Hand-over from the visit to a drinks bottler that sends full trailers to its own warehouse. They want an automatic truck loading conveyor system: a fixed bed in the loading bay that gathers a whole truckload and puts it into the trailer in one go. Forklifts now take most of an hour and damage trailers and goods.

- Load: 30 t on 30 pallets, two rows of 15. Each pallet is 1,200 mm across and 1,000 mm along, on three runners 145 mm wide, open below between them. The openings are 90 to 100 mm high.
- Trailers: hired and bare, 16 m long and 2,450 to 2,500 mm wide inside. Nothing may be fitted to them.
- The bay's leveller, 700 mm long, joins our bed to the trailer. It will be set to our height and normally holds the trailer's floor within 5 mm. An occasional trailer stands 20 mm low.
- Time: three minutes from a gathered load to a clear doorway. Up to 40 trucks a day.
- Stackers reach the bed only end-on, from the apron at the door, between trucks.
- Space: 24 m by 4.3 m on a flat slab. No pit; M12 anchors are allowed. A forklift aisle runs on the right and a walkway on the left, so the machine must stop before anybody reaches it (ISO 13855).
- Supply: 380 V three-phase, 60 Hz, 63 A, and air at 6 bar. Indoors, dusty, with the door often open.
- Access: the delivery truck takes pieces up to 7 m long.

We expect to sell six a year. It is a middle-priced product: the customer compares it with forklifts and drivers, but a dock that stands still stops his trucks. We are a steel fabrication shop. Our press brake folds 2.5 m and our mill takes shafts up to 1.3 m, so please don't count on anything longer. His own fitters will look after it.

## Design

**What has to enter a bare trailer**

Thirty tonnes weigh 294 kN and stand in two rows 15 m long. A platform reaching in from the dock would carry 294 kN x 7.5 m = 2.2 MN m at its root, so the load must rest on the trailer's floor all the way. A moving floor inside the trailer would do that, but hired trailers rule it out. What remains is long forks that roll in between the pallets' runners, set the load down and come back empty.

Each pallet needs two forks, so there are four, at 290 and 870 mm either side of the middle. A pallet's middle lies up to 615 mm out, nearer the outer fork, which takes 147 kN x 325 / 580 = 82 kN. A carriage behind the load pushes all four through 16.5 m.

**Eighty millimetres for wheels, structure and lift**

The lowest opening is 90 mm, so a lowered fork may be 80 high. The stack is 6 mm of floor clearance, a 60 mm channel, 10 mm of flat hose and a 4 mm cover. Cams on push rods could lift the load, but they would put rods and joints along 15 m of this height. A lay-flat air hose needs none and spreads the load evenly.

At the full 40 mm lift the 70 mm hose touches the covers over 31 mm. An outer fork needs 82,000 N / (31 x 15,000 mm²) = 0.18 MPa, or 1.8 bar; the regulators give 3. Raised, the forks hold the runners at least 16 mm above the chains. Lowered, they clear the deck of a pallet on the trailer's floor by 10.

The channel is 4 mm S355, folded in 2.5 m pieces and butt-welded. Six loose covers of galvanised S235 lie on each hose, each kept by five bolts whose bushes run in upright slots and end the stroke. Thirty rollers per fork, 54 mm in diameter on needle bearings, carry 2.9 kN each on average in an outer fork, its own weight included, when the floor is even. They are 42CrMo4, because one roller at a step takes several times that.

**Lanes that leave room for the forks**

Rollers across the bed would block the forks, so the pallets ride on chains. Each lane has three strands, one under each runner. The chains are 16B-1 on steel wear rails and return inside the hollow beams below.

Pallets come in at the door, where the lanes are driven, and travel back to the carriage. The long chains' return runs are then the tight side, and they turn over toothed idlers. The short chains at the door carry one pallet and keep plain shoes.

Fifteen tonnes at a resistance of 0.12 pull 17.7 kN. The middle strand takes half, 9 kN, and the chain breaks at 60 kN or more. On the 69 mm sprocket radius the lane needs 1,220 N m before losses. A 5.5 kW motor through 85:1 gives about 2,400 N m at 0.15 m/s.

**Pushing from the carriage**

A fixed motor would need a moving chain loop of more than 33 m on each side. I lay one 24B-1 chain on each rail as a fixed rack, 17.7 m long, and let the motor ride.

Load, forks and carriage weigh about 320 kN. At an assumed rolling resistance of 0.07 they need 22 kN. An 11 kW motor gives 60 N m x 85 x 0.94 / 0.115 m = 42 kN at 250 mm/s, of which I count on 40. At the 60 kN peak each sprocket carries 3,460 N m. The keyless couplings hold 5,500 and the locking bushes 6,000, and clamping also sets the two sprockets in step. The 70 mm shaft runs in four flange bearings. It sees 51 MPa in torsion and, since each sprocket hangs 129 mm outside the last bearing, 30,000 x 129 / 33,700 = 115 MPa in bending.

Four 160 mm wheels carry the carriage. Rollers on the rails' inner faces steer it, and rollers under an angle on each rail keep the sprockets from climbing out of the chain.

**A floor that is never quite level**

A fork fixed firmly to the carriage would hang from it wherever the floor drops. Each fork is therefore pinned through upright slots that let it fall 25 mm or rise 8. The roller windows are long and round-ended, so the channel bends gently over a step, and they stay clear of the butt welds.

**Six a year from saw, laser and brake**

No piece repays its own tooling. Rails, legs, cross members, tracks and beams are sawn hollow section; guide strips and trays are sawn flat bar. Bogie plates, bearing bridges and idler plates are laser-cut, with fitted holes drilled or reamed. Fork channels, covers, carriage noses and cable troughs are folded. Wheels, pins and rollers are turned. The head shafts are coupled from two lengths and the travel shaft from three, because of the mill; the longest keyed piece is 1,280 mm.

Chains, sprockets, bearings, gearmotors, hoses, valves, scanners and the drag chain are bought.

**Leads, air and people**

One power cable, one bus cable and one air hose reach the carriage through a 12 m drag chain in a trough on the left. Four air tubes run on inside the carriage beams. Most other leads lie in ducts behind the rails, and those for the right side cross the bed inside a hollow cross member.

A mesh fence guards the forklift aisle. Three scanners watch its gap, the door end, the walkway and the rear, 1,840 mm out from all that moves. A stop takes the torque off and drops the brakes, while the lift valves hold their state.

No scanner sees a driver who is still inside the trailer, where the load would crush him. Nobody outside the scanner fields sees the whole trailer either, so the controller holds back each stroke into it until two buttons have been pressed in turn: one beside the doorway, by somebody who sees the trailer empty and leaves last, and within ten seconds one outside the fields. Anyone crossing the door field after that cancels the go-ahead. Both buttons come loose with the machine, for the wall that the door is in, and are wired to the terminal cabinet's socket for the bay's contacts; the model doesn't show them. The second hangs 4 m or more from the bed's middle, because the carriage's outermost bracket runs 1,644 mm out, the field reaches 1,840 mm beyond it, to 3,484 mm, and whoever presses the button must stand clear of that.

**Building it in the bay**

Feet and cleats are levelled and anchored first. The frame is welded onto them with the rails held 2,580 mm apart by a gauge bar, then painted. The lane shafts come down from above through gaps in the tracks, which screwed fillers then close. The forks are welded up and laid in, the rack chains tensioned, the carriage lowered and pinned. The travel shaft drops into slotted plates, and the outer bogie plates go on. Lane chains, trough, cables and fence follow.

A hose is changed by undoing its two clamps and drawing the new one in behind the old. A stop can leave it full, at up to 3 bar, so each has a lockable hand valve on the valve island that cuts off its air and vents it before the clamps are undone. A cover comes off with its five bolts.

**Check against the note**

- 30 t: lift met, 1.8 bar of 3. Travel to be tested: 22 kN of 40 on the assumed resistance.
- 30 pallets past the leveller: to be tested. At the full 16.5 m, a row that starts 130 mm ahead of the carriage comes to rest 738 mm past the bed, against 700. The end switches trip 60 mm before the buffers, where the row would still stand 22 mm short of the trailer, so the controller has the drive creep on past them to the buffers.
- Trailer length: met; the tips reach 15.3 m past the sill, of 16.
- Trailer width: missed. Guides at the door keep the two rows within 2,430 mm, which leaves 10 mm a side in the narrowest trailer. The forks have 4 mm of side play on the tracks, and nothing guides their tips beyond them. The truck must dock straight. Less the play, that is 6 mm over a 15 m row, or 31 mm in a trailer 2,500 mm wide, and no driver docks so true. The yard needs wheel guides, which have to be worked out and tried first. Tyres give too much for them to hold 6 mm, so the bottler must also say whether he will keep his narrowest trailers off this dock. The model has no such guides, and this holds up its release.
- Three minutes: to be tested. Two strokes of 66 s, with 7 s each for lifting and lowering, make 146 s. The other 34 s must cover the go-ahead, starting, creeping at the ends and any slower emptying of the hoses.
- 40 trucks a day: to be tested. With the floor within 5 mm I estimate 130 to 150 MPa in the channel, and the butt welds decide its life, which has to be worked out before release. Round the clock that is 36 minutes a truck, refilling the bed included; the bottler must say whether his stackers manage it.
- Floor 20 mm low: to be tested. The slots allow it. At 25 mm I estimate 300 MPa or more beside a window, and the window's end and axle seat may set slightly. That stays open: the channel needs stiffening beside its windows, or the bottler must say whether such trailers can go elsewhere.
- Space: met, 21.6 by 3.9 m of 24 by 4.3, with no pit. The scanner fields reach into the walkway, so a person there stops the machine. At the fence's gap and the door end they reach into the forklift aisle too; can his forklifts keep clear? He has yet to answer.
- ISO 13855: to be tested. A stop within 0.4 s needs 1,600 mm/s x 0.4 s + 1,100 mm = 1,740 mm, and the scanner's own error adds up to 100. The fields are set to reach these 1,840 mm; 1,800 would fall 40 short. They must reach further if the stopping time, which is to be tested, proves longer.
- Supply: power met; the motors draw 46 A together, of 63. Air isn't shown: the raised hoses hold about 180 litres, and whether his line fills them in 7 s has to be worked out. The controller's cabinet with the inverters stands apart from the bed. Its place is still missing: the bottler has to name one. The model doesn't have this cabinet, and its release waits for that too.
- Delivery and our machines: met; 6 m is the longest rigid piece, of 7, every fold is 2.5 m or less, and the longest keyed shaft is 1,280 mm, of 1,300.
- Dust and open door: to be tested. The rollers' bearings are sealed, but the lane chains lie open and the photocells look up, so their cleaning has to be planned.
- Trailer damage: not shown. The steel rollers' pressure on a wooden floor has to be worked out; they may need wider or softer treads.
- Price: not costed; before release it has to be, against his forklifts and drivers.

Two limits remain. Pallets with boards across the bottom, or with narrower runners, cannot be taken. And the bed cannot be refilled while a trailer stands at the door.

design.py (build123d, millimetres) builds the pieces and their assembly, and ends with product, the parts list, where each made piece names the folder of its shop programs. Part 1 of 4:

FILE: design.py
"""Automatic truck loading dock: two chain lanes, four pneumatic forks and a travelling carriage.

x runs across the bed, y toward the door, z up; y = 0 is at the carriage's nose tabs.
"""
import math
from collections import namedtuple

from build123d import *
from build123d.topology import SkipClean


Bar = namedtuple("Bar", "kind w h length wall r", defaults=(0, 0))  # a sawn length of stock section
Hole = namedtuple("Hole", "x y d tap ream", defaults=(False, False))  # a drilled hole through a plate
SIDES = (-1, 1)
PRESS, PIN_PRESS, RING_PRESS, SLIP = 0.04, 0.03, 0.025, 0.02  # interference of plugs and bushes, roller axles and ball bearings; play of a locating fit
S235, S355, C45, ALLOY, WEAR = "mild steel S235", "structural steel S355", "steel C45", "alloy steel 42CrMo4", "wear steel 450 HB"

# ---- Floor frame. It travels as loose lengths of 6 m at most. In the bay, feet and cleats are shimmed level and anchored first; the rest is
# welded onto them and painted, with the rails held 2580 +-1 apart by a gauge bar at every metre
RAIL = Bar("box", 100, 150, 6000, 10, 15)
RAIL_X, RAIL_TOP, RAIL_COUNT = 1340, 335, 3
RAIL_IN, RAIL_OUT = RAIL_X - RAIL.w / 2, RAIL_X + RAIL.w / 2
TAIL_Y, MID_Y, HEAD_Y, NOSE_IDLER_Y, BED_END = -229, 7303, 14875, 15700, 15900  # each lane chain has an even number of links
SHAFT_GAP = 80  # the rails are open where a head shaft drops in
SHAFT_TAKE_UP = 40  # the middle shaft's travel toward the carriage, which tensions the front chains
RAIL_START = HEAD_Y - SHAFT_GAP / 2 - RAIL_COUNT * RAIL.length
END_START = HEAD_Y + SHAFT_GAP / 2
RAIL_END = RAIL._replace(length=BED_END - END_START)
FOOT_W, FOOT_L, FOOT_T = 135, 250, 10
FOOT_HOLES = [(35, 205), (100, 205)]  # anchors behind the leg
LEG = RAIL._replace(length=RAIL_TOP - RAIL.h - FOOT_T)
CROSS_TOP, CROSS_PITCH, BRIDGE_REACH = 140, 1820, 250
CROSS = Bar("box", 50, 100, 2350, 6, 9)
LONG_CROSS = CROSS._replace(length=2 * RAIL_IN)
REAR_Y = -3005
TAIL_CROSS_Y = -365
MID_CROSS_Y = [MID_Y - BRIDGE_REACH, MID_Y + BRIDGE_REACH]
HEAD_CROSS_Y = [HEAD_Y - BRIDGE_REACH, HEAD_Y + BRIDGE_REACH]
REAR_CROSS_Y = [95 + k * CROSS_PITCH for k in range(4)]
FRONT_CROSS_Y = [8400] + [9700 + k * CROSS_PITCH for k in range(3)]
SILL_CROSS_Y = [15450, BED_END - CROSS.w]
LEG_Y = [REAR_Y, TAIL_CROSS_Y, 2295, 6195, 9995, 12600, *HEAD_CROSS_Y]
CLEAT = Bar("angle", 80, 80, 60, FOOT_T)
CLEAT_X, CLEAT_HOLE_AT, ANCHOR_HOLE = 620, 50, 14  # for M12 resin anchors, which belong to the bay's slab
FORK_PITCH = 580
FORK_X = [k * FORK_PITCH for k in (-1.5, -0.5, 0.5, 1.5)]
TRACK_GAP, TRACK_AHEAD = 140, 60  # the tracks are open where a lane shaft drops in, and go on this far ahead of its axis
TRACK = Bar("box", 60, 120, (HEAD_Y - MID_Y - TRACK_GAP) / 2, 6, 9)
TRACK_START = MID_Y + TRACK_AHEAD - TRACK_GAP - 2 * TRACK.length
TRACK_Y = [y + k * TRACK.length for y in (TRACK_START, MID_Y + TRACK_AHEAD) for k in range(2)]
REAR_TRACK = TRACK._replace(length=TRACK_START - REAR_Y + CROSS.w / 2)
END_TRACK_Y = HEAD_Y + TRACK_AHEAD
END_TRACK = TRACK._replace(length=BED_END - END_TRACK_Y)
# A filler carries the rollers over each gap. It is screwed to a seat across each track's end; the seats are welded with it in place, flush with the track
FILLER, FILLER_SEAT = Bar("rect", TRACK.w, 15, TRACK_GAP - 1), Bar("rect", 25, 30, TRACK.w)
FILLER_SCREWS = TRACK_GAP - FILLER_SEAT.w
TRACK_TOP = CROSS_TOP + TRACK.h  # the bay's hinged leveller ramps from this height to the trailer's floor, so that no roller meets a sill
GUIDE_STRIP = Bar("rect", 8, 4, TRACK.length)  # keeps the fork rollers in line
GUIDE_POINT = (100, 2)  # length and tip of the point that takes the rollers in again
GUIDE_SHORT = 200  # the point ends this far before the track does, clear of a fork that bends down to a lower floor
RACK_CHANNEL = Bar("channel", 60, 25, 5950, 2.5)
RACK_X = RAIL_OUT - RACK_CHANNEL.w / 2
RACK_CHANNEL_START = RAIL_START + 75
HOLD_DOWN = Bar("angle", 40, 80, RAIL.length, 8)
END_HOLD_DOWN = HOLD_DOWN._replace(length=RAIL_END.length)
HOLD_DOWN_TOP = 380
STOP_L, STOP_T, STOP_LOW, STOP_CORNER = 120, 20, 200, 70  # welded to the rail, outside the pallets' way
BUFFER_X, BUFFER_Z, BUFFER_D, BUFFER_L, PAD_T = 1285, 520, 80, 80, 20

# ---- Lanes. Roller chains to ISO 606: pitch, roller diameter, inner width, width over the pins, plate height
Chain = namedtuple("Chain", "pitch roller inner outer height")
LANE_CHAIN, RACK_CHAIN = Chain(25.4, 15.88, 17.02, 36.1, 21.08), Chain(38.1, 25.4, 25.4, 53.4, 33.4)  # 16B-1, 24B-1
# A lane takes pallets 1200 wide on three runners 145 wide (EPAL 3). Their inner edge may lie 0 to 30 from the bed's middle for all strands to carry;
# narrower runners miss the outer strand. A stacker sets them end-on onto the short chains, from the apron inside the door, against a guide
STRAND_X, STRAND_SHIFT, CHAIN_Z = (70, 570, 1075), 60, 253
PALLET_W, PALLET_EDGE = 1200, 15
PALLET_GUIDE_Y, PALLET_GUIDE_Z, PALLET_GUIDE_L, PALLET_GUIDE_RAMP, PALLET_GUIDE_T = 15030, 275, 850, 200, 20
# The lanes run both ways, to load and to unload, so every long chain's return run is a tight side at times and turns over a sprocket. 15 t on a lane, rolling at 0.12,
# pull 6 kN on a mean strand and 9 on the middle one, of 70 breaking load. The front chains are set to 5 kN and the rear ones to 3.5: a pushed run stays taut
LANE_TEETH, IDLER_TEETH, LANE_TOOTH_W = 17, 12, 16.2
LANE_R = LANE_CHAIN.pitch / 2 / math.sin(math.pi / LANE_TEETH)
IDLER_R = LANE_CHAIN.pitch / 2 / math.sin(math.pi / IDLER_TEETH)
LANE_SHAFT_Z, IDLER_Z = CHAIN_Z - LANE_R, CHAIN_Z - IDLER_R
SPROCKET_ROOM, IDLER_ROOM = 130, 90  # from an axis to the wear rail's end
SNUB_AT, SNUB_ROOM = 160, 50  # from a lane shaft to the idler that leads the return run into the beam, and on to the beam's end
STRAND = Bar("box", 70, 90, (HEAD_Y - MID_Y) / 2 - SNUB_AT - SNUB_ROOM, 4, 6)  # the chain returns inside it
TAIL_STRAND = STRAND._replace(length=MID_Y - SNUB_AT - SNUB_ROOM - STRAND.length - TAIL_Y - IDLER_ROOM)
SHORT_STRAND = STRAND._replace(length=NOSE_IDLER_Y - IDLER_ROOM - HEAD_Y - SPROCKET_ROOM)
STRAND_Z, STRAND_TOP = CROSS_TOP + STRAND.h / 2, CROSS_TOP + STRAND.h
WEAR_RAIL = Bar("rect", 15, 15, TAIL_STRAND.length)
SHORT_WEAR_RAIL = WEAR_RAIL._replace(length=SHORT_STRAND.length)
RETURN_Z = IDLER_Z - IDLER_R + 1  # the chain's middle inside the beam
SNUB_Z, SNUB_T, SNUB_BOLTS, SNUB_NOSE, SNUB_LAP, SNUB_SPIGOT_D = RETURN_Z - IDLER_R, 10, (80, 155), 25, 86, 16
SHOE_R, SHOE_T, SHOE_WRAP, SHOE_TAIL, SHOE_DEPTH = 80, 15, 35, 60, 25  # for the short chains, which carry one pallet at 0.5 kN each
TAIL_T, TAIL_BACK, TAIL_FRONT, TAIL_LOW, TAIL_HIGH, TAIL_SLOPE = 20, 95, 170, 78, 42, 25  # from the idler's axis
TAIL_BOLTS, TAIL_SPACER_AT = (112, 150), (-80, -60)
SLEEVE_HOLE, SLEEVE_D, SLEEVE_CHAMFER = 20, 19.8, 2  # the tail bolts clamp through sleeves, welded into the beam and dressed flush
TAKE_UP, TAIL_SLOT_PLAY = 30, 0.6  # more than the 25.4 that taking out a pair of links needs
TAIL_AXLE_D, TAIL_AXLE_L = 20, STRAND.w + 2 * TAIL_T
TAIL_SPACER_D = 14
LANE_SHAFT_D, SHAFT_START = 60, 40
LANE_KEY, TRAVEL_KEY = (18, 11, 7), (20, 12, 7.5)  # DIN 6885: width, height, depth in the shaft
LANE_KEY_L, HUB_D, HUB_LIP = 90, 100, 20
PILLOW_X = (215, 715, 1220)
PILLOW_H, PILLOW_BOLTS, PILLOW_BASE, PILLOW_L, PILLOW_SLOT = 69.8, 184, 25, 241, (25, 20)  # UCP212
BRIDGE_W, BRIDGE_T = 70, 20
BRIDGE_TOP = LANE_SHAFT_Z - PILLOW_H
JACK, JACK_AT, JACK_SCREW_L = Bar("rect", 20, 25, 40), 124, 70  # pushes a middle bearing through the take-up, and backs a head bearing
LANE_GEAR_HALF, TRAVEL_GEAR_HALF, GEAR_COLLAR, GEAR_SLEEVE_D = 120, 150, 25, 100
DRIVE_KEY_L, GEAR_KEY_L = 200, 320  # in the hollow shafts of the lane and travel gearmotors
ARM_T, ARM_EYE, ARM_RING_D, ARM_BORE, ARM_EYE_D, GEAR_BOLT_SQUARE = 15, (215, -130), 220, 110, 100, 120
ARM_GAP, TORQUE_BUSH, TORQUE_WASHER = 50, (25, 45, 65, 60), (25, 44, 4)  # the rubber bush in the arm's eye: bore, steel core, outside, length
STUD_D, STUD_L, STUD_THREAD = 50, 30, 24  # the bolt clamps the bush's core on bare steel with 170 kN, against 28 kN across at most
TORQUE_BLOCK = Bar("rect", 120, 80, STUD_L)  # spreads the travel drive's reaction over its beam's whole wall
LANE_GEAR_X = RAIL_OUT + ARM_GAP + ARM_T + LANE_GEAR_HALF
MID_SHAFT = Bar("round", LANE_SHAFT_D, LANE_SHAFT_D, 1225)
LANE_JOINT_X, LANE_COUPLING_L, LANE_COUPLING_KEY_L = 440, 150, 63  # a coupling joins two lengths that fit the mill
INNER_SHAFT = MID_SHAFT._replace(length=LANE_JOINT_X - SHAFT_START)
HEAD_SHAFT = MID_SHAFT._replace(length=LANE_GEAR_X + LANE_GEAR_HALF + GEAR_COLLAR - LANE_JOINT_X)
LANE_COUPLING_KEY_X = [LANE_JOINT_X + s * LANE_COUPLING_L / 4 for s in SIDES]
LANE_KEY_X = [x + STRAND_SHIFT / 2 for x in STRAND_X]
LEAD_IN = 0.5  # chamfer of shaft ends and reamed seats
CUP, CUP_HOLE_AT = Bar("rect", 40, 30, 75), 54
SENSOR_D, SENSOR_L, SENSOR_PROUD = 18, 60, 6
# side: both lanes have theirs at the carriage's end and at the door's
PHOTOCELL_AT = [(1, STRAND_X[2], 830), (-1, STRAND_X[2], 15300), (1, STRAND_X[2], 15300), (-1, STRAND_X[0], 130), (-1, STRAND_X[0], 25)]

# ---- Forks: channels of one brake length, butt-welded, each under a loose cover of its own. A hose is changed by undoing its two clamps and drawing
# the new one through behind the old. The forks stand between the runners of pallets with openings 90 to 100 high:
# lowered, 10 or more under the deck of one on the trailer's floor; raised, they hold its runners 16 or more over the chains.
# Pallets with cross boards below are not taken
FORK_START, FORK_SECTION, FORK_SECTIONS, FORK_T = 110, 2500, 6, 4
FORK_END = FORK_START + FORK_SECTIONS * FORK_SECTION
FORK_H, LIFT, COVER_W, COVER_GAP = 80, 40, 118, 4  # the gap between covers takes up what the channel's butt welds vary
COVER_L = FORK_SECTION - COVER_GAP
FORK_CLEAR, CHANNEL_W, CHANNEL_R, HOSE_H = 6, 108, 8, 10
CHANNEL_Z, COVER_TOP, COVER_H = TRACK_TOP + FORK_CLEAR, TRACK_TOP + FORK_H, FORK_H - FORK_CLEAR
TRAY = Bar("rect", CHANNEL_W - 2 * FORK_T, 4, 2 * FORK_SECTION)  # stitch-welded between the pins and dressed flush
TRAY_TOP = COVER_TOP - FORK_T - HOSE_H
CHANNEL_H = TRAY_TOP - CHANNEL_Z
ROLLER_D, ROLLER_L, ROLLER_GROOVE, ROLLER_AXLE_D, ROLLER_AXLE_L = 54, 58, (16, 5), 16, 130
NEEDLE_D, NEEDLE_L = 22, 20  # HK1620 sealed needle bearings
ROLLER_BORE, ROLLER_CLEAR_BORE = 21.98, 18  # reamed 22 N6: on an axle 16 h5 the needles have 0.02 to 0.05 of play
STATION_PITCH = 500
ROLLER_AT, PIN_AT = (list(range(first, FORK_SECTION, STATION_PITCH)) for first in (400, 250))
ROLLER_Z = TRACK_TOP + ROLLER_D / 2
# The rollers' windows are long and round-ended, so that the channel bends gently over a step; they are set back from the butt welds
ROLLER_WINDOW, WINDOW_BACK = (250, ROLLER_L + 1), 55
WINDOW_AT = [x - WINDOW_BACK for x in ROLLER_AT]
# A circlip DIN 471 16 x 1 outside each wall keeps the axle in
CIRCLIP_GROOVE, CIRCLIP_T, CIRCLIP_BACK, CIRCLIP_LUG, CIRCLIP_EYE = (15.2, 1.1), 1, 2.2, 3.7, 1.7
CIRCLIP_AT, AXLE_NOTCH = CHANNEL_W / 2 + 0.5, 28
# A guide pin is a bolt that clamps a flanged bush to each wall of the channel, with the tray as its spacer. The bushes run in the cover's slots
PIN_BOLT_D, PIN_L, PIN_HOLE = 8, 140, 8.5
PIN_D, PIN_PLAY, BUSH_L, BUSH_FLANGE = 12, 2, 6, (20, 3)  # the play has to cover one section only
PIN_Z = TRAY_TOP - TRAY.h - PIN_BOLT_D / 2
ROOT = Bar("rect", 110, CHANNEL_H, 135)
TIP = ROOT._replace(length=250)
TIP_RAMP, TIP_RAMP_AT, TIP_STRAIGHT, TIP_HALF_W, TIP_R = 30, 205, 195, 40, 12
HOSE_D, HOSE_W, HOSE_WALL, HOSE_TAPER = 70, 104, 2.5, 20  # lay-flat hose, vented
HOSE_FLAT = (108, 4)  # under a clamp bar its two walls are squeezed by a fifth
INLET_AT, INLET_D, NIPPLE, AIR_PORT_D = 22, 10, (7, 11, 15), 14  # the nipple's bore, outside and length; its wall is squeezed by a quarter
CLAMP_L, CLAMP_T, CLAMP_AT, CLAMP_SCREWS = 36, 10, 75, 64
ROOT_PIN_D, ROOT_PIN_Y, ROOT_PIN_Z, ROOT_PIN_HEAD, ROOT_PIN_PLAY = 30, -65, 325, (38, 6), 0.6
ROOT_FALL, ROOT_RISE = 25, 8  # the lugs' slots let a fork follow the floor without hanging on the carriage
LUG_T, LUG_L, LUG_R, LUG_TOP, LUG_NECK, LUG_INSET = 12, 150, 32, 50, 55, 8

# ---- Carriage
STROKE = 16500
TRAVEL_TEETH, TRAVEL_TOOTH_W, TRAVEL_HUB_D, TRAVEL_HUB_L = 19, 20, 160, 60  # the teeth are narrowed to float with the side rollers
TRAVEL_R = TRAVEL_TEETH * RACK_CHAIN.pitch / 2 / math.pi  # what it rolls on
TRAVEL_PITCH_R, MESH_PLAY = RACK_CHAIN.pitch / 2 / math.sin(math.pi / TRAVEL_TEETH), 1  # ISO 606; the roots stay this far off the rollers
RACK_Z = RAIL_TOP + RACK_CHANNEL.wall + RACK_CHAIN.height / 2
TRAVEL_Y, TRAVEL_Z = -2420, RACK_Z + TRAVEL_PITCH_R + MESH_PLAY
RACK_LINKS, RACK_BEHIND, RACK_BOLT_D, RACK_BOLT_L = 464, 15, 20, 200
RACK_START = TRAVEL_Y - RACK_BEHIND * RACK_CHAIN.pitch
RACK_ANCHOR_T, RACK_ANCHOR_H = 20, 45
BEAM_TOP, NOSE_L = 390, 350
CARRIAGE_REAR, MAIN_FRONT = -2800, -2060
BEAM = Bar("box", 150, 100, -CARRIAGE_REAR - NOSE_L, 5, 10)
AIR_HOLE_Y, AIR_HOLE_D = -2270, 20
TIE, TIE_Y, TIE_TOP = Bar("box", 80, 60, FORK_PITCH - BEAM.w, 4, 6), (-425, -1305), 386
TAB_T, TAB_TOP, TAB_LOW = 8, 465, 345
LID_W, LID_L, LID_T, LID_Y, LID_SCREWS, HAND_HOLE = 120, 250, 2, -203, (84, 224), (64, 190)
LID_SCREW_D = 5
BOGIE_T, BOGIE_L, INNER_X, OUTER_X = 20, 1000, 1262, 1434
MAIN_BEAM = Bar("box", 150, 150, 2 * INNER_X, 8, 12)
MAIN_Y, MAIN_TOP = MAIN_FRONT - MAIN_BEAM.w / 2, BEAM_TOP + MAIN_BEAM.h
OUTRIGGER = RAIL._replace(length=INNER_X - FORK_X[3] + BEAM.w / 2)
OUTRIGGER_Y = CARRIAGE_REAR + OUTRIGGER.w / 2
BOX_SCREWS, ISLAND_X, ISLAND_SCREWS = 340, -580, 280
GUIDE_BAR = Bar("rect", 50, 20, BOGIE_L + 120)
GUIDE_BAR_X, GUIDE_BAR_TOP, SIDE_ROLLER_AT = 1261, 341, 535
INNER_TOP, INNER_CHAMFER, OUTER_LOW, OUTER_TOP, BOGIE_CHAMFER = 580, 15, 310, 500, 60
SWITCH_GAP, SWITCH_EARLY = 5, 60  # the outer plate's lower edge passes over an end switch this far ahead of the buffer
CHEEK_BACK, CHEEK_LOW = 120, 345
WHEEL_D, WHEEL_W, WHEEL_X, WHEEL_BASE, WHEEL_SHOULDER_D = 160, 36, 1290, 880, 46
WHEEL_Z = RAIL_TOP + WHEEL_D / 2
WHEEL_BEARING = (25, 52, 15)  # 6205
WHEEL_AXLE_D, SPIGOT_L, END_WASHER = 32, BOGIE_T - 1, (13, 35, 5)  # washer to DIN 6340
WHEEL_SEAT_D, JOURNAL_D = WHEEL_BEARING[1] - RING_PRESS, WHEEL_BEARING[0] - SLIP
FOLLOWER_D, FOLLOWER_W, FOLLOWER_STUD, HOLD_ROLLER_AT = 47, 24, (20, 41), 150  # KRE47
SIDE_PLAY, HOLD_PLAY = 2, 0.5  # at each rail's inner face, and under the angles
FOLLOWER_SLEEVE = (24, 18)  # its eccentric sleeve sets the play by 1 either way; drawn concentric
SIDE_ROLLER_X = RAIL_IN - FOLLOWER_D / 2 - SIDE_PLAY
HOLD_ROLLER_Z = HOLD_DOWN_TOP - HOLD_DOWN.wall - FOLLOWER_D / 2 - HOLD_PLAY
# A web over each hold-down roller ties the outer plate to the inner one, and shuts the sprocket in front and behind
WEB, WEB_Z, WEB_BOLT_Z, WEB_TAP_DEPTH = Bar("rect", 25, 200, OUTER_X - INNER_X - BOGIE_T), HOLD_DOWN_TOP + 5, (402, 434), 34
TRAVEL_JOINT_X = 600  # three lengths, so that the keyed one fits the mill
# Couplings and sprockets are clamped on without keys, against a reversing 3460 N m a side; that also sets the two sprockets in step
TRAVEL_COUPLING, LOCKING_BUSH, LOCKING_SCREWS = (115, 100), (110, 50), (8, 16, 10)  # outside and length; the screws' number, head and height
TRAVEL_SHAFT = Bar("round", 70, 70, 2 * TRAVEL_JOINT_X)
PINION_SHAFT = TRAVEL_SHAFT._replace(length=780)
SHAFT_SLOT, FLANGE_BOLTS, FLANGE_SQUARE, FLANGE_T = 76, 152, 193, 22  # UCF214
TRAVEL_HUB_X = RACK_X + TRAVEL_TOOTH_W / 2 - TRAVEL_HUB_L
GUARD_L, GUARD_T, GUARD_REACH, GUARD_TOP, GUARD_SCREWS = 330, 3, 170, 606, 240
TOW_L, TOW_T, TOW_REACH, TOW_Y, TOW_SCREWS, TOW_R = 120, 8, 190, TRAVEL_Y - 230, 70, 10
BRACKET_LOW, BRACKET_SCREW_Z = 450, 472

# ---- Drag chain and its trough
TROUGH_L, TROUGH_COUNT, TROUGH_START, TROUGH_X = 2320, 7, -3040, -1500
TROUGH_W, TROUGH_T, TROUGH_Z, TROUGH_WALLS = 185, 3, 277, (78, 25)
TROUGH_ARM_AT, TROUGH_SCREW_X = (580, 1740), -1658
TROUGH_ARM = Bar("rect", 50, 20, -TROUGH_X + TROUGH_W - RAIL_OUT)
GUIDED_TROUGHS, GUIDE_POST_PITCH, GUIDE_POST_Z = 6, 580, 283
GUIDE_POST, GUIDE_RAIL = Bar("rect", 8, 25, 269), Bar("box", 16, 16, TROUGH_L, 1.5, 3)
END_GUIDE_RAIL = GUIDE_RAIL._replace(length=GUIDE_POST_PITCH)
DRAG_X, DRAG_W, DRAG_H, DRAG_PITCH = -1577, 115, 65, 60
DRAG_R, DRAG_LOOP_Y, DRAG_SCREWS = 125, -2830, 60  # the upper run stays between the guide rails
DRAG_Z = TROUGH_Z + TROUGH_T + DRAG_H / 2
# The upper run sinks onto the lower one and, past the fixed end, glides on a shelf of the same height; the leads leave through the trough's floor
GLIDE_SHELF, FIRST_SHELF = Bar("channel", 130, DRAG_H, TROUGH_L, 3), 5
DRAG_FIXED_AT, FEED_AT, FEED_SLOT = TROUGH_L - 180, TROUGH_L - 90, (100, 84)  # along a trough; in the other troughs the slot is a drain
DRAG_FIXED_Y = TROUGH_START + (FIRST_SHELF - 1) * TROUGH_L + DRAG_FIXED_AT
TOW_TOP = DRAG_Z + 2 * DRAG_R + DRAG_H / 2 + TOW_T
TOW_HOLES = [-DRAG_X - OUTER_X - BOGIE_T + s * DRAG_SCREWS / 2 for s in SIDES]
CABINET, CABINET_X, CABINET_Y = (200, 400, 565), -1830, 9250
DUCT, DUCT_COUNT, DUCT_START, DUCT_Z = Bar("channel", 80, 25, 5900, 3), 3, -3080, 75  # behind the rails
DUCT_X, GLAND_L, LEAD_DEPTH = RAIL_OUT + DUCT.w / 2, 15, 2  # a lead is drawn this far into its unit
LOW_GLANDS = [(27 * (k - 3), 125) for k in range(10)]  # y and z on the cabinet's inner face, for the right side's leads
TOP_GLANDS = [(27 * (k - 2), 225) for k in range(9)]  # for the left side's
HIGH_GLANDS = [(y, 175) for y in (-160, -120, -80, 160)]  # three for the drag chain, one for the earth lead
EARTH_Y, EARTH_Z, LUG_BARREL = LEG_Y[4], 150, (7, 10, 20, 20)  # the lug's bore, outside, start and length
JUNCTION_GLANDS, JUNCTION_GLAND_Z = (-100, -50, 0, 50, 100), 75
ISLAND_PORTS, ISLAND_FEEDS, ISLAND_PORT_Z = (-90, -30, 30, 90), (-30, 30), 55

# ---- Fence
FENCE_X, PANEL_L = 1580, 2500
FENCE_FOOT = (160, 120, FOOT_T)
FENCE_ANCHORS = 120
FENCE_POST = Bar("box", 60, 40, 1550, 2, 4)
PANEL_Y = [-5620 + k * PANEL_L for k in range(6)] + [10800]  # the first panel leads a person out to where the rear scanner's field begins
GATE_POST_Y = [PANEL_Y[0], PANEL_Y[-2] + PANEL_L, PANEL_Y[-1], PANEL_Y[-1] + PANEL_L]
FENCE_POST_Y = PANEL_Y[1:-1]
WIRE_D, WIRE_COUNT, WIRE_EDGE, RIB_H, RIB_DEPTH = 3, 84, 12, 108, 30
PANEL_RIBS, PANEL_WIRES = (95, 760, 1535), (260, 480, 1040, 1265)
CLIP, CLIP_GAP = (50, 40, 8), 0.5  # a clip bears on the wires and stays this far off the post
# The middle clip lies on a level wire and holds the panel down; a level wire rests on the top one
CLIP_Z = (330, PANEL_WIRES[2] + (CLIP[1] + WIRE_D) / 2, PANEL_RIBS[2] - (RIB_H + CLIP[1] + WIRE_D) / 2)
STOP_Z, PILOT_D, DOOR_STOP_Y = (1150, 1230), 5.4, 15800  # the pilot is for ST6.3 in 2 mm of steel (DIN 7975)
# Three scanners on the floor watch what the fence leaves open: its gap and the door end on the right, the door end on the left, and the rear.
# Their fields are set to reach 1840 from all that moves: 1600 mm/s x 0.4 s + 1100 (ISO 13855), and 100 for the scanner's own error
SCANNER_AT = [(1830, 14100), (-1830, 14100), (-1830, -3250)]
SCANNER, SCANNER_HOOD, SCANNER_FOOT = (110, 135, 210), (80, 105, 70), (200, 150, 6)  # the hood's diameters and height


# ======== Shapes that several pieces share
def section(bar):
    """The cross-section of a stock bar; an angle's corner and a channel's back lie on the axis."""
    w, h, t = bar.w, bar.h, bar.wall
    with BuildSketch() as sketch:
        if bar.kind == "box":
            RectangleRounded(w, h, bar.r)
            RectangleRounded(w - 2 * t, h - 2 * t, bar.r - t, mode=Mode.SUBTRACT)
        elif bar.kind == "angle":
            Rectangle(w, t, align=Align.MIN)
            Rectangle(t, h, align=Align.MIN)
        elif bar.kind == "channel":
            Rectangle(w, h, align=(Align.CENTER, Align.MIN))
            with Locations((0, t)):
                Rectangle(w - 2 * t, h, align=(Align.CENTER, Align.MIN), mode=Mode.SUBTRACT)
        elif bar.kind == "round":
            Circle(w / 2)
        else:
            Rectangle(w, h)
    return sketch.sketch


def sawn(bar, holes=()):
    """A bar along z. holes: (mouth, direction, diameter, depth) of what is drilled into it."""
    profile = section(bar)
    with BuildPart() as part:
        extrude(profile, amount=bar.length)
        for mouth, way, d, depth in holes:
            with BuildSketch(Plane(mouth, z_dir=way)):
                Circle(d / 2)
            extrude(amount=depth, mode=Mode.SUBTRACT)
    return part.part


def plate(outline, t, holes=()):
    """A plate on z = 0 with its drilled holes."""
    with BuildPart() as part:
        extrude(outline, amount=t, dir=(0, 0, 1))
        if holes:
            with BuildSketch():
                for hole in holes:
                    with Locations((hole.x, hole.y)):
                        Circle(hole.d / 2)
            extrude(amount=t, mode=Mode.SUBTRACT)
        seats = [(hole.x, hole.y) for hole in holes if hole.ream]
        if seats:
            chamfer(part.edges().filter_by(GeomType.CIRCLE).filter_by(lambda edge: any(math.dist(tuple(edge.arc_center)[:2], seat) < 1 for seat in seats)), LEAD_IN)
    return part.part


def turned(profile):
    """A round piece about z, from the (radius, z) corners of its half section."""
    with BuildPart() as part:
        with BuildSketch(Plane.XZ):
            Polygon(*profile, align=None)
        revolve(axis=Axis.Z)
    return part.part


def ring_profile(bore, d, length, edge=LEAD_IN):
    r, big, c = bore / 2, d / 2, LEAD_IN
    return [(r + c, 0), (big - edge, 0), (big, edge), (big, length - edge), (big - edge, length), (r + c, length), (r, length - c), (r, c)]


def blind(d, mouth, depth, way):
    """The corners of a chamfered blind hole with its drill point, from the mouth to the axis."""
    return [(d / 2 + 0.5, mouth), (d / 2, mouth + way * 0.5), (d / 2, mouth + way * depth), (0, mouth + way * (depth + 0.3 * d))]


def folded(width, legs, t, length, r=None):
    """A folded channel along x: its back on z = 0, legs (at -y, at +y) upward, inside radius r or else t."""
    r = r or t
    with BuildPart() as part:
        with BuildSketch(Plane.YZ) as profile:
            half = width / 2
            Polygon((-half, 0), (half, 0), (half, legs[1]), (half - t, legs[1]), (half - t, t), (t - half, t), (t - half, legs[0]), (-half, legs[0]), align=None)
            fillet(profile.vertices().group_by(Axis.Y)[1], r)
            fillet(profile.vertices().group_by(Axis.Y)[0], r + t)
        extrude(amount=length)
    return part.part


def bracket(length, back, leg, t, r):
    """A folded angle along x: its back on z = 0 from y = -back to 0, its leg upward at y = 0."""
    with BuildPart() as part:
        with BuildSketch(Plane.YZ) as profile:
            Polygon((-back, 0), (0, 0), (0, leg), (-t, leg), (-t, t), (-back, t), align=None)
            fillet(profile.vertices().sort_by_distance((-t, t))[0], r)
            fillet(profile.vertices().sort_by_distance((0, 0))[0], r + t)
        extrude(amount=length / 2, both=True)
    return part.part


def square(pitch, at=(0, 0)):
    return [(at[0] + a * pitch / 2, at[1] + b * pitch / 2) for a in SIDES for b in SIDES]


# ======== Floor frame
def make_rail():
    return sawn(RAIL)


RAIL_END_HOLES = [((-RAIL.w / 2, 0, DOOR_STOP_Y - END_START + s * (STOP_Z[1] - STOP_Z[0]) / 2), (1, 0, 0), 6, RAIL.wall) for s in SIDES]


def make_rail_end():
    return sawn(RAIL_END, RAIL_END_HOLES)


def make_leg():
    return sawn(LEG)


def make_foot_plate():
    with BuildPart() as part:
        with BuildSketch():
            Rectangle(FOOT_W, FOOT_L, align=Align.MIN)
            with Locations(*FOOT_HOLES):
                Circle(ANCHOR_HOLE / 2, mode=Mode.SUBTRACT)
        extrude(amount=FOOT_T)
    return part.part


def make_cross_member():
    return sawn(CROSS)


def make_long_cross_member():
    return sawn(LONG_CROSS)


CLEAT_HOLES = [((CLEAT_HOLE_AT, 0, CLEAT.length / 2), (0, 1, 0), ANCHOR_HOLE, CLEAT.wall)]


def make_floor_cleat():
    return sawn(CLEAT, CLEAT_HOLES)


def make_track():
    return sawn(TRACK)


def make_rear_track():
    return sawn(REAR_TRACK)


def make_end_track():
    return sawn(END_TRACK)


FILLER_SINK = 18
FILLER_HOLES = [((0, FILLER.h / 2, (FILLER.length + s * FILLER_SCREWS) / 2), (0, -1, 0), 9, FILLER.h) for s in SIDES]
FILLER_SEAT_HOLES = [((0, FILLER_SEAT.h / 2, FILLER_SEAT.length / 2), (0, -1, 0), 8, FILLER_SEAT.h)]


def make_track_filler():
    blank = sawn(FILLER)
    with BuildPart() as part:
        add(blank)
        for mouth, way, d, depth in FILLER_HOLES:
            with Locations(Plane(mouth, z_dir=-Vector(way))):
                CounterSinkHole(d / 2, FILLER_SINK / 2, depth, counter_sink_angle=90)
    return part.part


def make_filler_seat():
    return sawn(FILLER_SEAT, FILLER_SEAT_HOLES)


def make_guide_strip():
    return sawn(GUIDE_STRIP)


def make_end_guide_strip():
    """Along x, pointed at the door."""
    half, length, (point, tip) = GUIDE_STRIP.w / 2, END_TRACK.length - GUIDE_SHORT, GUIDE_POINT
    with BuildPart() as part:
        with BuildSketch():
            Polygon((0, -half), (length - point, -half), (length, -tip / 2), (length, tip / 2), (length - point, half), (0, half), align=None)
        extrude(amount=GUIDE_STRIP.h)
    return part.part


def make_rack_channel():
    return sawn(RACK_CHANNEL)


def make_hold_down_angle():
    return sawn(HOLD_DOWN)


def make_end_hold_down_angle():
    return sawn(END_HOLD_DOWN)


def make_rack_anchor():
    """Forked, so that the rack chain's bolt drops in from above."""
    with BuildPart() as part:
        with BuildSketch() as outline:
            Rectangle(RACK_CHANNEL.w - 1, RACK_ANCHOR_H, align=(Align.CENTER, Align.MIN))
            fillet(outline.vertices().group_by(Axis.Y)[-1], 5)
            with Locations((0, RACK_Z - RAIL_TOP + RACK_ANCHOR_H / 2)):
                SlotCenterToCenter(RACK_ANCHOR_H, RACK_BOLT_D + 1, rotation=90, mode=Mode.SUBTRACT)
        extrude(amount=RACK_ANCHOR_T)
    return part.part


def make_stop_plate():
    """Its edge at x = 0 carries the buffer's seat."""
    with BuildPart() as part:
        with BuildSketch() as outline:
            Rectangle(STOP_L, BUFFER_Z + BUFFER_D / 2 - STOP_LOW, align=Align.MIN)
            chamfer(outline.vertices().group_by(Axis.Y)[-1].sort_by(Axis.X)[-1], STOP_CORNER)
        extrude(amount=STOP_T)
    return part.part


SEAT_HOLES = [Hole(0, 0, 12, tap=True)]


def pad_outline():
    with BuildSketch() as outline:
        RectangleRounded(BUFFER_D, BUFFER_D, 6)
    return outline.sketch


def make_buffer_seat():
    return plate(pad_outline(), PAD_T, SEAT_HOLES)


def make_bumper():
    return plate(pad_outline(), PAD_T)


# ======== Lanes
def make_pallet_guide():
    """Along x, its edge at y = 0 on the rail's inner face; ramped at both ends."""
    reach, half = RAIL_IN - PALLET_W - PALLET_EDGE, PALLET_GUIDE_L / 2
    with BuildPart() as part:
        with BuildSketch():
            Polygon((-half, 0), (half, 0), (half, PALLET_GUIDE_T), (half - PALLET_GUIDE_RAMP, reach), (PALLET_GUIDE_RAMP - half, reach), (-half, PALLET_GUIDE_T), align=None)
        extrude(amount=PALLET_GUIDE_T)
    return part.part


STRAND_HOLES = [((-STRAND.w / 2, IDLER_Z - STRAND_Z, u - SNUB_ROOM), (1, 0, 0), 11, STRAND.w) for u in SNUB_BOLTS]


def make_strand_beam():
    return sawn(STRAND, STRAND_HOLES)


def snub_outline():
    """About the idler's axis. It laps the beam's whole side, so that the bolts press on the top and bottom walls and need no sleeves."""
    low, high = (STRAND_Z - SNUB_Z + s * SNUB_LAP / 2 for s in SIDES)
    nose, end = SNUB_NOSE, SNUB_BOLTS[1] + SNUB_NOSE
    with BuildSketch() as outline:
        Polygon((-nose, -nose), (nose, -nose), (SNUB_ROOM + SNUB_T, low), (end, low), (end, high), (SNUB_ROOM, high), (-nose, nose), align=None)
        fillet(outline.vertices(), 6)
    return outline.sketch


SNUB_SEAT = Hole(0, 0, SNUB_SPIGOT_D + 0.25)
SNUB_HOLES = [SNUB_SEAT] + [Hole(u, IDLER_Z - SNUB_Z, 11) for u in SNUB_BOLTS]
TAPPED_SNUB_HOLES = [SNUB_SEAT] + [Hole(u, IDLER_Z - SNUB_Z, 10, tap=True) for u in SNUB_BOLTS]


def make_snub_plate():
    return plate(snub_outline(), SNUB_T, SNUB_HOLES)


def make_tapped_snub_plate():
    return plate(snub_outline(), SNUB_T, TAPPED_SNUB_HOLES)


SNUB_AXLE_L = STRAND.w + 2 * SNUB_T


def make_snub_axle():
    """Its shoulders keep it between the two plates."""
    r = SNUB_SPIGOT_D / 2
    half = [(0, 0), (r - 1, 0), (r, 1), (r, SNUB_T), (TAIL_AXLE_R - LEAD_IN, SNUB_T), (TAIL_AXLE_R, SNUB_T + LEAD_IN)]
    return turned(half + [(x, SNUB_AXLE_L - z) for x, z in reversed(half)])


TAIL_BEAM_HOLES = [((-STRAND.w / 2, IDLER_Z - STRAND_Z, u - IDLER_ROOM), (1, 0, 0), SLEEVE_HOLE, STRAND.w) for u in TAIL_BOLTS]


def make_tail_beam():
    return sawn(TAIL_STRAND, TAIL_BEAM_HOLES)


def make_short_beam():
    return sawn(SHORT_STRAND, TAIL_BEAM_HOLES)


def make_wear_rail():
    return sawn(WEAR_RAIL)


def make_short_wear_rail():
    return sawn(SHORT_WEAR_RAIL)


def make_beam_sleeve():
    return turned(ring_profile(13, SLEEVE_D, STRAND.w, SLEEVE_CHAMFER))


def make_return_shoe():
    """Hooks under a beam's end at the origin; the chain's rollers run over its nose."""
    r, top = SHOE_R - LANE_CHAIN.roller / 2, RETURN_Z - LANE_CHAIN.roller / 2 - CROSS_TOP
    with BuildPart() as part:
        with BuildSketch():
            with BuildLine():
                nose = CenterArc((0, top - r), r, 90 - SHOE_WRAP, SHOE_WRAP)
                Polyline(nose @ 1, (0, 0), (-SHOE_TAIL, 0), (-SHOE_TAIL, -SHOE_DEPTH), ((nose @ 0).X, -SHOE_DEPTH), nose @ 0)
            make_face()
        extrude(amount=SHOE_T)
    return part.part


def make_bearing_bridge():
    with BuildPart() as part:
        with BuildSketch():
            Rectangle(BRIDGE_W, 2 * BRIDGE_REACH - CROSS.w)
            with Locations(*[(0, (s * PILLOW_BOLTS - SHAFT_TAKE_UP) / 2) for s in SIDES]):
                SlotCenterToCenter(SHAFT_TAKE_UP, PILLOW_SLOT[1], rotation=90, mode=Mode.SUBTRACT)
        extrude(amount=BRIDGE_T)
    return part.part


JACK_HOLES = [((-JACK.w / 2, 0, JACK.length / 2), (1, 0, 0), 12, JACK.w)]


def make_jack_block():
    return sawn(JACK, JACK_HOLES)


def make_earth_boss():
    return sawn(JACK, JACK_HOLES)


def tail_outline():
    with BuildSketch() as outline:
        Polygon((-TAIL_BACK, -TAIL_LOW), (IDLER_ROOM, -TAIL_LOW), (TAIL_FRONT, -TAIL_SLOPE), (TAIL_FRONT, TAIL_HIGH - TAIL_SLOPE),
                (IDLER_ROOM, TAIL_HIGH), (-TAIL_BACK, TAIL_HIGH), align=None)
        fillet(outline.vertices(), 4)
        SlotCenterToCenter(TAKE_UP, TAIL_AXLE_D + TAIL_SLOT_PLAY, mode=Mode.SUBTRACT)
    return outline.sketch


TAIL_HOLES = [Hole(u, 0, 13) for u in TAIL_BOLTS] + [Hole(*TAIL_SPACER_AT, 9)]
TAPPED_TAIL_HOLES = [Hole(u, 0, 12, tap=True) for u in TAIL_BOLTS] + [Hole(*TAIL_SPACER_AT, 8, tap=True)]
DRAW_HOLE = ((-TAIL_BACK, 0, TAIL_T / 2), (1, 0, 0), 9, TAIL_BACK - TAKE_UP / 2)


def tail_plate(holes):
    blank = plate(tail_outline(), TAIL_T, holes)
    mouth, way, d, depth = DRAW_HOLE
    with BuildPart() as part:
        add(blank)
        with BuildSketch(Plane(mouth, z_dir=way)):
            Circle(d / 2)
        extrude(amount=depth, mode=Mode.SUBTRACT)
    return part.part


def make_tail_plate():
    return tail_plate(TAIL_HOLES)


def make_tapped_tail_plate():
    return tail_plate(TAPPED_TAIL_HOLES)


TAIL_AXLE_R = TAIL_AXLE_D / 2 - SLIP  # slides in the idler's sleeve
TAIL_AXLE_HOLES = [((-TAIL_AXLE_D / 2, 0, z), (1, 0, 0), 8, TAIL_AXLE_D) for z in (TAIL_T / 2, TAIL_AXLE_L - TAIL_T / 2)]


def make_tail_axle():
    with BuildPart() as part:
        Cylinder(TAIL_AXLE_R, TAIL_AXLE_L, align=(Align.CENTER, Align.CENTER, Align.MIN))
        chamfer(part.edges().filter_by(GeomType.CIRCLE), 1)
        for mouth, way, d, depth in TAIL_AXLE_HOLES:
            with BuildSketch(Plane(mouth, z_dir=way)):
                Circle(d / 2)
            extrude(amount=depth, mode=Mode.SUBTRACT)
    return part.part


def make_tail_spacer():
    return turned(ring_profile(9, TAIL_SPACER_D, STRAND.w))


def keyed_shaft(bar, key, keyways):
    """keyways: (middle, length) along the shaft, all on its +y side."""
    blank = sawn(bar)
    with BuildPart() as part:
        add(blank)
        chamfer(part.edges().filter_by(GeomType.CIRCLE), LEAD_IN)
        for middle, length in keyways:
            with BuildSketch(Plane((0, bar.w / 2, middle), x_dir=(0, 0, 1), z_dir=(0, -1, 0))):
                SlotOverall(length, key[0])
            extrude(amount=key[2], mode=Mode.SUBTRACT)
    return part.part


MID_KEYWAYS = [(x - SHAFT_START, LANE_KEY_L) for x in LANE_KEY_X]
INNER_KEYWAYS = [MID_KEYWAYS[0], (LANE_COUPLING_KEY_X[0] - SHAFT_START, LANE_COUPLING_KEY_L)]
HEAD_KEYWAYS = [(x - LANE_JOINT_X, length) for x, length in (
    (LANE_COUPLING_KEY_X[1], LANE_COUPLING_KEY_L), (LANE_KEY_X[1], LANE_KEY_L), (LANE_KEY_X[2], LANE_KEY_L), (LANE_GEAR_X, DRIVE_KEY_L))]
TRAVEL_KEYWAYS = [(TRAVEL_JOINT_X, GEAR_KEY_L)]


def make_middle_shaft():
    return keyed_shaft(MID_SHAFT, LANE_KEY, MID_KEYWAYS)


def make_inner_shaft():
    return keyed_shaft(INNER_SHAFT, LANE_KEY, INNER_KEYWAYS)


def make_head_shaft():
    return keyed_shaft(HEAD_SHAFT, LANE_KEY, HEAD_KEYWAYS)


ARM_SEAT_D = TORQUE_BUSH[2] - PRESS
ARM_HOLES = [Hole(x, y, 6.6) for x, y in ((175, -65), (138, -125), (-85, 0))]  # hold it on the mill


def arm_outline(eye_bore):
    with BuildSketch() as outline:
        with BuildLine():
            lean = math.degrees(math.atan2(ARM_EYE[1], ARM_EYE[0]))
            spread = math.degrees(math.acos((ARM_RING_D - ARM_EYE_D) / 2 / math.hypot(*ARM_EYE)))
            ring = CenterArc((0, 0), ARM_RING_D / 2, lean + spread, 360 - 2 * spread)
            eye = CenterArc(ARM_EYE, ARM_EYE_D / 2, lean - spread, 2 * spread)
            Line(ring @ 1, eye @ 0)
            Line(eye @ 1, ring @ 0)
        make_face()
        Circle(ARM_BORE / 2, mode=Mode.SUBTRACT)
        with Locations(*square(GEAR_BOLT_SQUARE)):
            Circle(17.5 / 2, mode=Mode.SUBTRACT)
        with Locations(ARM_EYE):
            Circle(eye_bore / 2, mode=Mode.SUBTRACT)
    return outline.sketch


def make_torque_arm():
    blank = plate(arm_outline(ARM_SEAT_D), ARM_T, ARM_HOLES)
    with BuildPart() as part:
        add(blank)
        chamfer(part.edges().group_by(Axis.Z)[-1].filter_by(GeomType.CIRCLE).filter_by(lambda edge: abs(2 * edge.radius - ARM_SEAT_D) < 0.01), LEAD_IN)
    return part.part


def make_torque_stud():
    return turned(ring_profile(STUD_THREAD, STUD_D, STUD_L))


TORQUE_BLOCK_HOLES = [((0, 0, STUD_L), (0, 0, -1), STUD_THREAD, STUD_L)]


def make_torque_block():
    return sawn(TORQUE_BLOCK, TORQUE_BLOCK_HOLES)


CUP_HOLES = [((0, CUP.h / 2, CUP_HOLE_AT), (0, -1, 0), SENSOR_D, CUP.h)]


def make_sensor_block():
    return sawn(CUP, CUP_HOLES)


# ======== Forks
def make_fork_channel():
    blank = folded(CHANNEL_W, (CHANNEL_H, CHANNEL_H), FORK_T, FORK_SECTION, CHANNEL_R)
    with BuildPart() as part:
        add(blank)
        with BuildSketch():
            with Locations(*[(x, 0) for x in WINDOW_AT]):
                SlotOverall(*ROLLER_WINDOW)
        extrude(amount=FORK_T, mode=Mode.SUBTRACT)
        with BuildSketch(Plane.XZ):
            with Locations(*[(x, ROLLER_Z - CHANNEL_Z) for x in ROLLER_AT]):
                Circle((ROLLER_AXLE_D - PIN_PRESS) / 2)
            with Locations(*[(x, PIN_Z - CHANNEL_Z) for x in PIN_AT]):
                Circle(PIN_HOLE / 2)
        extrude(amount=CHANNEL_W, both=True, mode=Mode.SUBTRACT)
        chamfer(part.edges().filter_by(GeomType.CIRCLE).group_by(Axis.Y)[0].filter_by(lambda edge: 2 * edge.radius > PIN_HOLE + 1), LEAD_IN)
    return part.part


SLOT_MIDDLE = COVER_TOP - PIN_Z + LIFT / 2  # below the cover's top
NOTCH_MIDDLE = COVER_TOP - ROLLER_Z
SLOT_AT, NOTCH_AT = ([x - COVER_GAP / 2 for x in places] for places in (PIN_AT, ROLLER_AT))


def make_fork_cover():
    blank = folded(COVER_W, (COVER_H, COVER_H), FORK_T, COVER_L)
    with BuildPart() as part:
        add(blank)
        with BuildSketch(Plane.XZ):
            with Locations(*[(x, SLOT_MIDDLE) for x in SLOT_AT]):
                SlotOverall(LIFT + PIN_D, PIN_D + PIN_PLAY, rotation=90)
            with Locations(*[(x, NOTCH_MIDDLE + COVER_H / 2) for x in NOTCH_AT]):
                SlotCenterToCenter(COVER_H, AXLE_NOTCH, rotation=90)
        extrude(amount=COVER_W, both=True, mode=Mode.SUBTRACT)
    return part.part


def make_guide_bush():
    """From the channel's wall outward; its flange stays 1 off the cover."""
    (flange, t), bore, c = BUSH_FLANGE, PIN_HOLE / 2, 0.3
    return turned([(bore, 0), (PIN_D / 2 - c, 0), (PIN_D / 2, c), (PIN_D / 2, BUSH_L), (flange / 2, BUSH_L), (flange / 2, BUSH_L + t - c), (flange / 2 - c, BUSH_L + t),
                   (bore + LEAD_IN, BUSH_L + t), (bore, BUSH_L + t - LEAD_IN)])


def make_hose_tray():
    return sawn(TRAY)


def clamp_holes(z):
    return [((s * CLAMP_SCREWS / 2, ROOT.h / 2, z), (0, -1, 0), 8, 24) for s in SIDES]


ROOT_CLAMP_HOLES, TIP_CLAMP_HOLES = clamp_holes(ROOT.length - CLAMP_AT), clamp_holes(CLAMP_AT)

ROOT_AIR_HOLES = [((0, 0, 0), (0, 0, 1), AIR_PORT_D, 20), ((0, 0, 0), (0, 0, 1), 12, ROOT.length - INLET_AT + 6),
                  ((0, ROOT.h / 2, ROOT.length - INLET_AT), (0, -1, 0), INLET_D, ROOT.h / 2)]


def make_fork_root():
    blank, (_, _, d, depth) = sawn(ROOT, ROOT_CLAMP_HOLES + ROOT_AIR_HOLES), ROOT_AIR_HOLES[1]
    with BuildPart() as part:
        add(blank)
        with Locations((0, 0, depth)):
            Cone(d / 2, 0, 0.3 * d, align=(Align.CENTER, Align.CENTER, Align.MIN), mode=Mode.SUBTRACT)  # the drill's point
    return part.part


def tip_plan():
    """The tip from above, x across and y along it."""
    with BuildSketch() as plan:
        half = TIP.w / 2
        Polygon((-half, 0), (half, 0), (half, TIP_STRAIGHT), (TIP_HALF_W, TIP.length), (-TIP_HALF_W, TIP.length), (-half, TIP_STRAIGHT), align=None)
        fillet(plan.vertices().group_by(Axis.Y)[-1], TIP_R)
    return plan.sketch


def make_fork_tip():
    """Tapered to find the pallet openings, with a ramp below that climbs the trailer's sill."""
    blank, plan = sawn(TIP, TIP_CLAMP_HOLES), tip_plan()
    with BuildPart() as part:
        add(blank)
        extrude(Plane.XZ * plan, amount=TIP.h, both=True, mode=Mode.INTERSECT)
        split(bisect_by=Plane((0, 0, TIP_RAMP_AT), z_dir=(0, math.cos(math.radians(TIP_RAMP)), -math.sin(math.radians(TIP_RAMP)))))
    return part.part


def make_root_lug():
    with BuildPart() as part:
        with BuildSketch() as outline:
            low, high = CHANNEL_Z + LUG_INSET - ROOT_PIN_Z, TRAY_TOP - LUG_INSET - ROOT_PIN_Z
            Polygon((-LUG_R, -LUG_R), (LUG_R / 2, low), (LUG_L, low), (LUG_L, high), (LUG_NECK, high), (LUG_R, LUG_TOP), (-LUG_R, LUG_TOP), align=None)
            fillet(outline.vertices(), 6)
            with Locations((0, (ROOT_FALL - ROOT_RISE) / 2)):
                SlotCenterToCenter(ROOT_FALL + ROOT_RISE, ROOT_PIN_D + ROOT_PIN_PLAY, rotation=90, mode=Mode.SUBTRACT)
        extrude(amount=LUG_T)
    return part.part


CLAMP_HOLES = [Hole(s * CLAMP_SCREWS / 2, 0, 9) for s in SIDES]
CLAMP_SINK = 18


def clamp_outline():
    with BuildSketch() as outline:
        RectangleRounded(ROOT.w, CLAMP_L, 4)
    return outline.sketch


def make_hose_clamp():
    outline = clamp_outline()
    with BuildPart() as part:
        extrude(outline, amount=CLAMP_T)
        with Locations(*[(hole.x, hole.y, CLAMP_T) for hole in CLAMP_HOLES]):
            CounterSinkHole(CLAMP_HOLES[0].d / 2, CLAMP_SINK / 2, counter_sink_angle=90)
    return part.part


def make_fork_roller():
    r, seat, clear, groove = ROLLER_D / 2, ROLLER_BORE / 2, ROLLER_CLEAR_BORE / 2, (ROLLER_L - ROLLER_GROOVE[0]) / 2
    half = [(clear, NEEDLE_L), (seat, NEEDLE_L), (seat, 0.5), (seat + 0.5, 0), (r - 1, 0), (r, 1), (r, groove), (r - ROLLER_GROOVE[1], groove)]
    return turned(half + [(x, ROLLER_L - z) for x, z in reversed(half)])


ROOT_PIN_L, END_TAP, END_TAP_DEPTH = BEAM.w, 12, 32


def make_root_pin():
    r, (head, high) = ROOT_PIN_D / 2, ROOT_PIN_HEAD
    return turned([(0, -high), (head / 2 - 1, -high), (head / 2, 1 - high), (head / 2, 0), (r, 0), (r, ROOT_PIN_L - 1), (r - 1, ROOT_PIN_L),
                   *blind(END_TAP, ROOT_PIN_L, END_TAP_DEPTH, -1)])


# ======== Carriage
BEAM_HOLES = [((0, BEAM.h / 2, AIR_HOLE_Y - CARRIAGE_REAR), (0, -1, 0), AIR_HOLE_D, BEAM.wall)]


def make_carriage_beam():
    return sawn(BEAM, BEAM_HOLES)


LID_HOLES = [(a * LID_SCREWS[1] / 2, b * LID_SCREWS[0] / 2) for a in SIDES for b in SIDES]
NOSE_PIN_AT = (NOSE_L + ROOT_PIN_Y, BEAM_TOP - ROOT_PIN_Z)


def make_nose():
    """Open below, so that it comes down over the fork's root."""
    blank = folded(BEAM.w, (BEAM.h, BEAM.h), BEAM.wall, NOSE_L)
    with BuildPart() as part:
        add(blank)
        with BuildSketch():
            with Locations((NOSE_L + LID_Y, 0)):
                RectangleRounded(HAND_HOLE[1], HAND_HOLE[0], 10)
                with Locations(*LID_HOLES):
                    Circle(LID_SCREW_D / 2)
        extrude(amount=BEAM.wall, mode=Mode.SUBTRACT)
        with BuildSketch(Plane.XZ):
            with Locations(NOSE_PIN_AT):
                Circle((ROOT_PIN_D + ROOT_PIN_PLAY) / 2)
        extrude(amount=BEAM.w, both=True, mode=Mode.SUBTRACT)
    return part.part


def make_nose_tab():
    with BuildPart() as part:
        with BuildSketch() as outline:
            Rectangle(BEAM.w, TAB_TOP - TAB_LOW, align=(Align.CENTER, Align.MIN))
            fillet(outline.vertices().group_by(Axis.Y)[-1], 3)
        extrude(amount=TAB_T)
    return part.part


def make_nose_lid():
    with BuildPart() as part:
        with BuildSketch():
            RectangleRounded(LID_L, LID_W, 6)
            with Locations(*LID_HOLES):
                Circle((LID_SCREW_D + 0.5) / 2, mode=Mode.SUBTRACT)
        extrude(amount=LID_T)
    return part.part


def make_tie():
    return sawn(TIE)


MAIN_BEAM_HOLES = [((0, MAIN_BEAM.h / 2, INNER_X + ISLAND_X + s * ISLAND_SCREWS / 2), (0, -1, 0), 8, MAIN_BEAM.wall) for s in SIDES]
OUTRIGGER_HOLES = [((0, OUTRIGGER.h / 2, (OUTRIGGER.length + s * BOX_SCREWS) / 2), (0, -1, 0), 8, OUTRIGGER.wall) for s in SIDES]


def make_main_beam():
    return sawn(MAIN_BEAM, MAIN_BEAM_HOLES)


def make_outrigger():
    return sawn(OUTRIGGER, OUTRIGGER_HOLES)


def slotted_outline(back, front, low):
    """A bearing plate about the travel shaft, which drops into it from above."""
    top = INNER_TOP - TRAVEL_Z
    with BuildSketch() as outline:
        Polygon((-back, low - TRAVEL_Z), (front, low - TRAVEL_Z), (front, top), (-back, top), align=None)
        chamfer(outline.vertices().group_by(Axis.Y)[-1], INNER_CHAMFER)
        with Locations((0, top)):
            SlotCenterToCenter(2 * top, SHAFT_SLOT, rotation=90, mode=Mode.SUBTRACT)
    return outline.sketch


FLANGE_HOLES = [Hole(x, y, 16, tap=True) for x, y in square(FLANGE_BOLTS)]
AXLE_HOLES = [Hole(s * WHEEL_BASE / 2, WHEEL_Z - TRAVEL_Z, WHEEL_BEARING[0], ream=True) for s in SIDES]
OUTER_HOLES = (AXLE_HOLES + [Hole(s * HOLD_ROLLER_AT, HOLD_ROLLER_Z - TRAVEL_Z, FOLLOWER_SLEEVE[0], ream=True) for s in SIDES]
               + [Hole(s * HOLD_ROLLER_AT, z - TRAVEL_Z, 13.5) for s in SIDES for z in WEB_BOLT_Z]
               + [Hole(s * GUARD_SCREWS / 2, BRACKET_SCREW_Z - TRAVEL_Z, 10, tap=True) for s in SIDES]
               + [Hole(TOW_Y - TRAVEL_Y + s * TOW_SCREWS / 2, BRACKET_SCREW_Z - TRAVEL_Z, 10, tap=True) for s in SIDES])


def inner_outline():
    return slotted_outline(BOGIE_L / 2, BOGIE_L / 2, GUIDE_BAR_TOP)


def cheek_outline():
    return slotted_outline(CHEEK_BACK, MAIN_FRONT - MAIN_BEAM.w - TRAVEL_Y, CHEEK_LOW)


def outer_outline():
    with BuildSketch() as outline:
        with Locations((0, (OUTER_LOW + OUTER_TOP) / 2 - TRAVEL_Z)):
            Rectangle(BOGIE_L, OUTER_TOP - OUTER_LOW)
        chamfer(outline.vertices(), BOGIE_CHAMFER)
    return outline.sketch


def make_inner_bogie_plate():
    return plate(inner_outline(), BOGIE_T, FLANGE_HOLES + AXLE_HOLES)


def make_bearing_cheek():
    return plate(cheek_outline(), BOGIE_T, FLANGE_HOLES)


def make_outer_bogie_plate():
    return plate(outer_outline(), BOGIE_T, OUTER_HOLES)


WEB_HOLES = [((0, z - WEB_Z - WEB.h / 2, WEB.length), (0, 0, -1), 12, WEB_TAP_DEPTH) for z in WEB_BOLT_Z]


def make_bogie_web():
    return sawn(WEB, WEB_HOLES)


GUIDE_BAR_HOLES = [((SIDE_ROLLER_X - GUIDE_BAR_X, GUIDE_BAR.h / 2, GUIDE_BAR.length / 2 + s * SIDE_ROLLER_AT), (0, -1, 0), FOLLOWER_SLEEVE[0], GUIDE_BAR.h) for s in SIDES]


def make_guide_bar():
    return sawn(GUIDE_BAR, GUIDE_BAR_HOLES)


def make_wheel():
    r, seat, deep = WHEEL_D / 2, WHEEL_SEAT_D / 2, WHEEL_BEARING[2]
    half = [(WHEEL_SHOULDER_D / 2, deep), (seat, deep), (seat, 1), (seat + 1, 0), (r - 1, 0), (r, 1)]
    return turned(half + [(x, WHEEL_W - z) for x, z in reversed(half)])


AXLE_START = INNER_X + BOGIE_T - SPIGOT_L
AXLE_JOURNAL, AXLE_L = WHEEL_X + WHEEL_W - AXLE_START, OUTER_X + SPIGOT_L - AXLE_START
SPACER_L = (WHEEL_W - 2 * WHEEL_BEARING[2], WHEEL_X - INNER_X - BOGIE_T)


def make_wheel_axle():
    r, big, far = JOURNAL_D / 2, WHEEL_AXLE_D / 2, AXLE_L - SPIGOT_L
    return turned([*reversed(blind(END_TAP, 0, END_TAP_DEPTH, 1)), (r - 1, 0), (r, 1), (r, AXLE_JOURNAL), (big, AXLE_JOURNAL), (big, far), (r, far),
                   (r, AXLE_L - 1), (r - 1, AXLE_L), *blind(END_TAP, AXLE_L, END_TAP_DEPTH, -1)])


def make_bearing_spacer():
    return turned(ring_profile(WHEEL_BEARING[0] + 0.3, WHEEL_AXLE_D, SPACER_L[0]))


def make_wheel_spacer():
    return turned(ring_profile(WHEEL_BEARING[0] + 0.3, WHEEL_AXLE_D, SPACER_L[1]))


def make_travel_shaft():
    return keyed_shaft(TRAVEL_SHAFT, TRAVEL_KEY, TRAVEL_KEYWAYS)


def make_pinion_shaft():
    return keyed_shaft(PINION_SHAFT, TRAVEL_KEY, keyways=[])
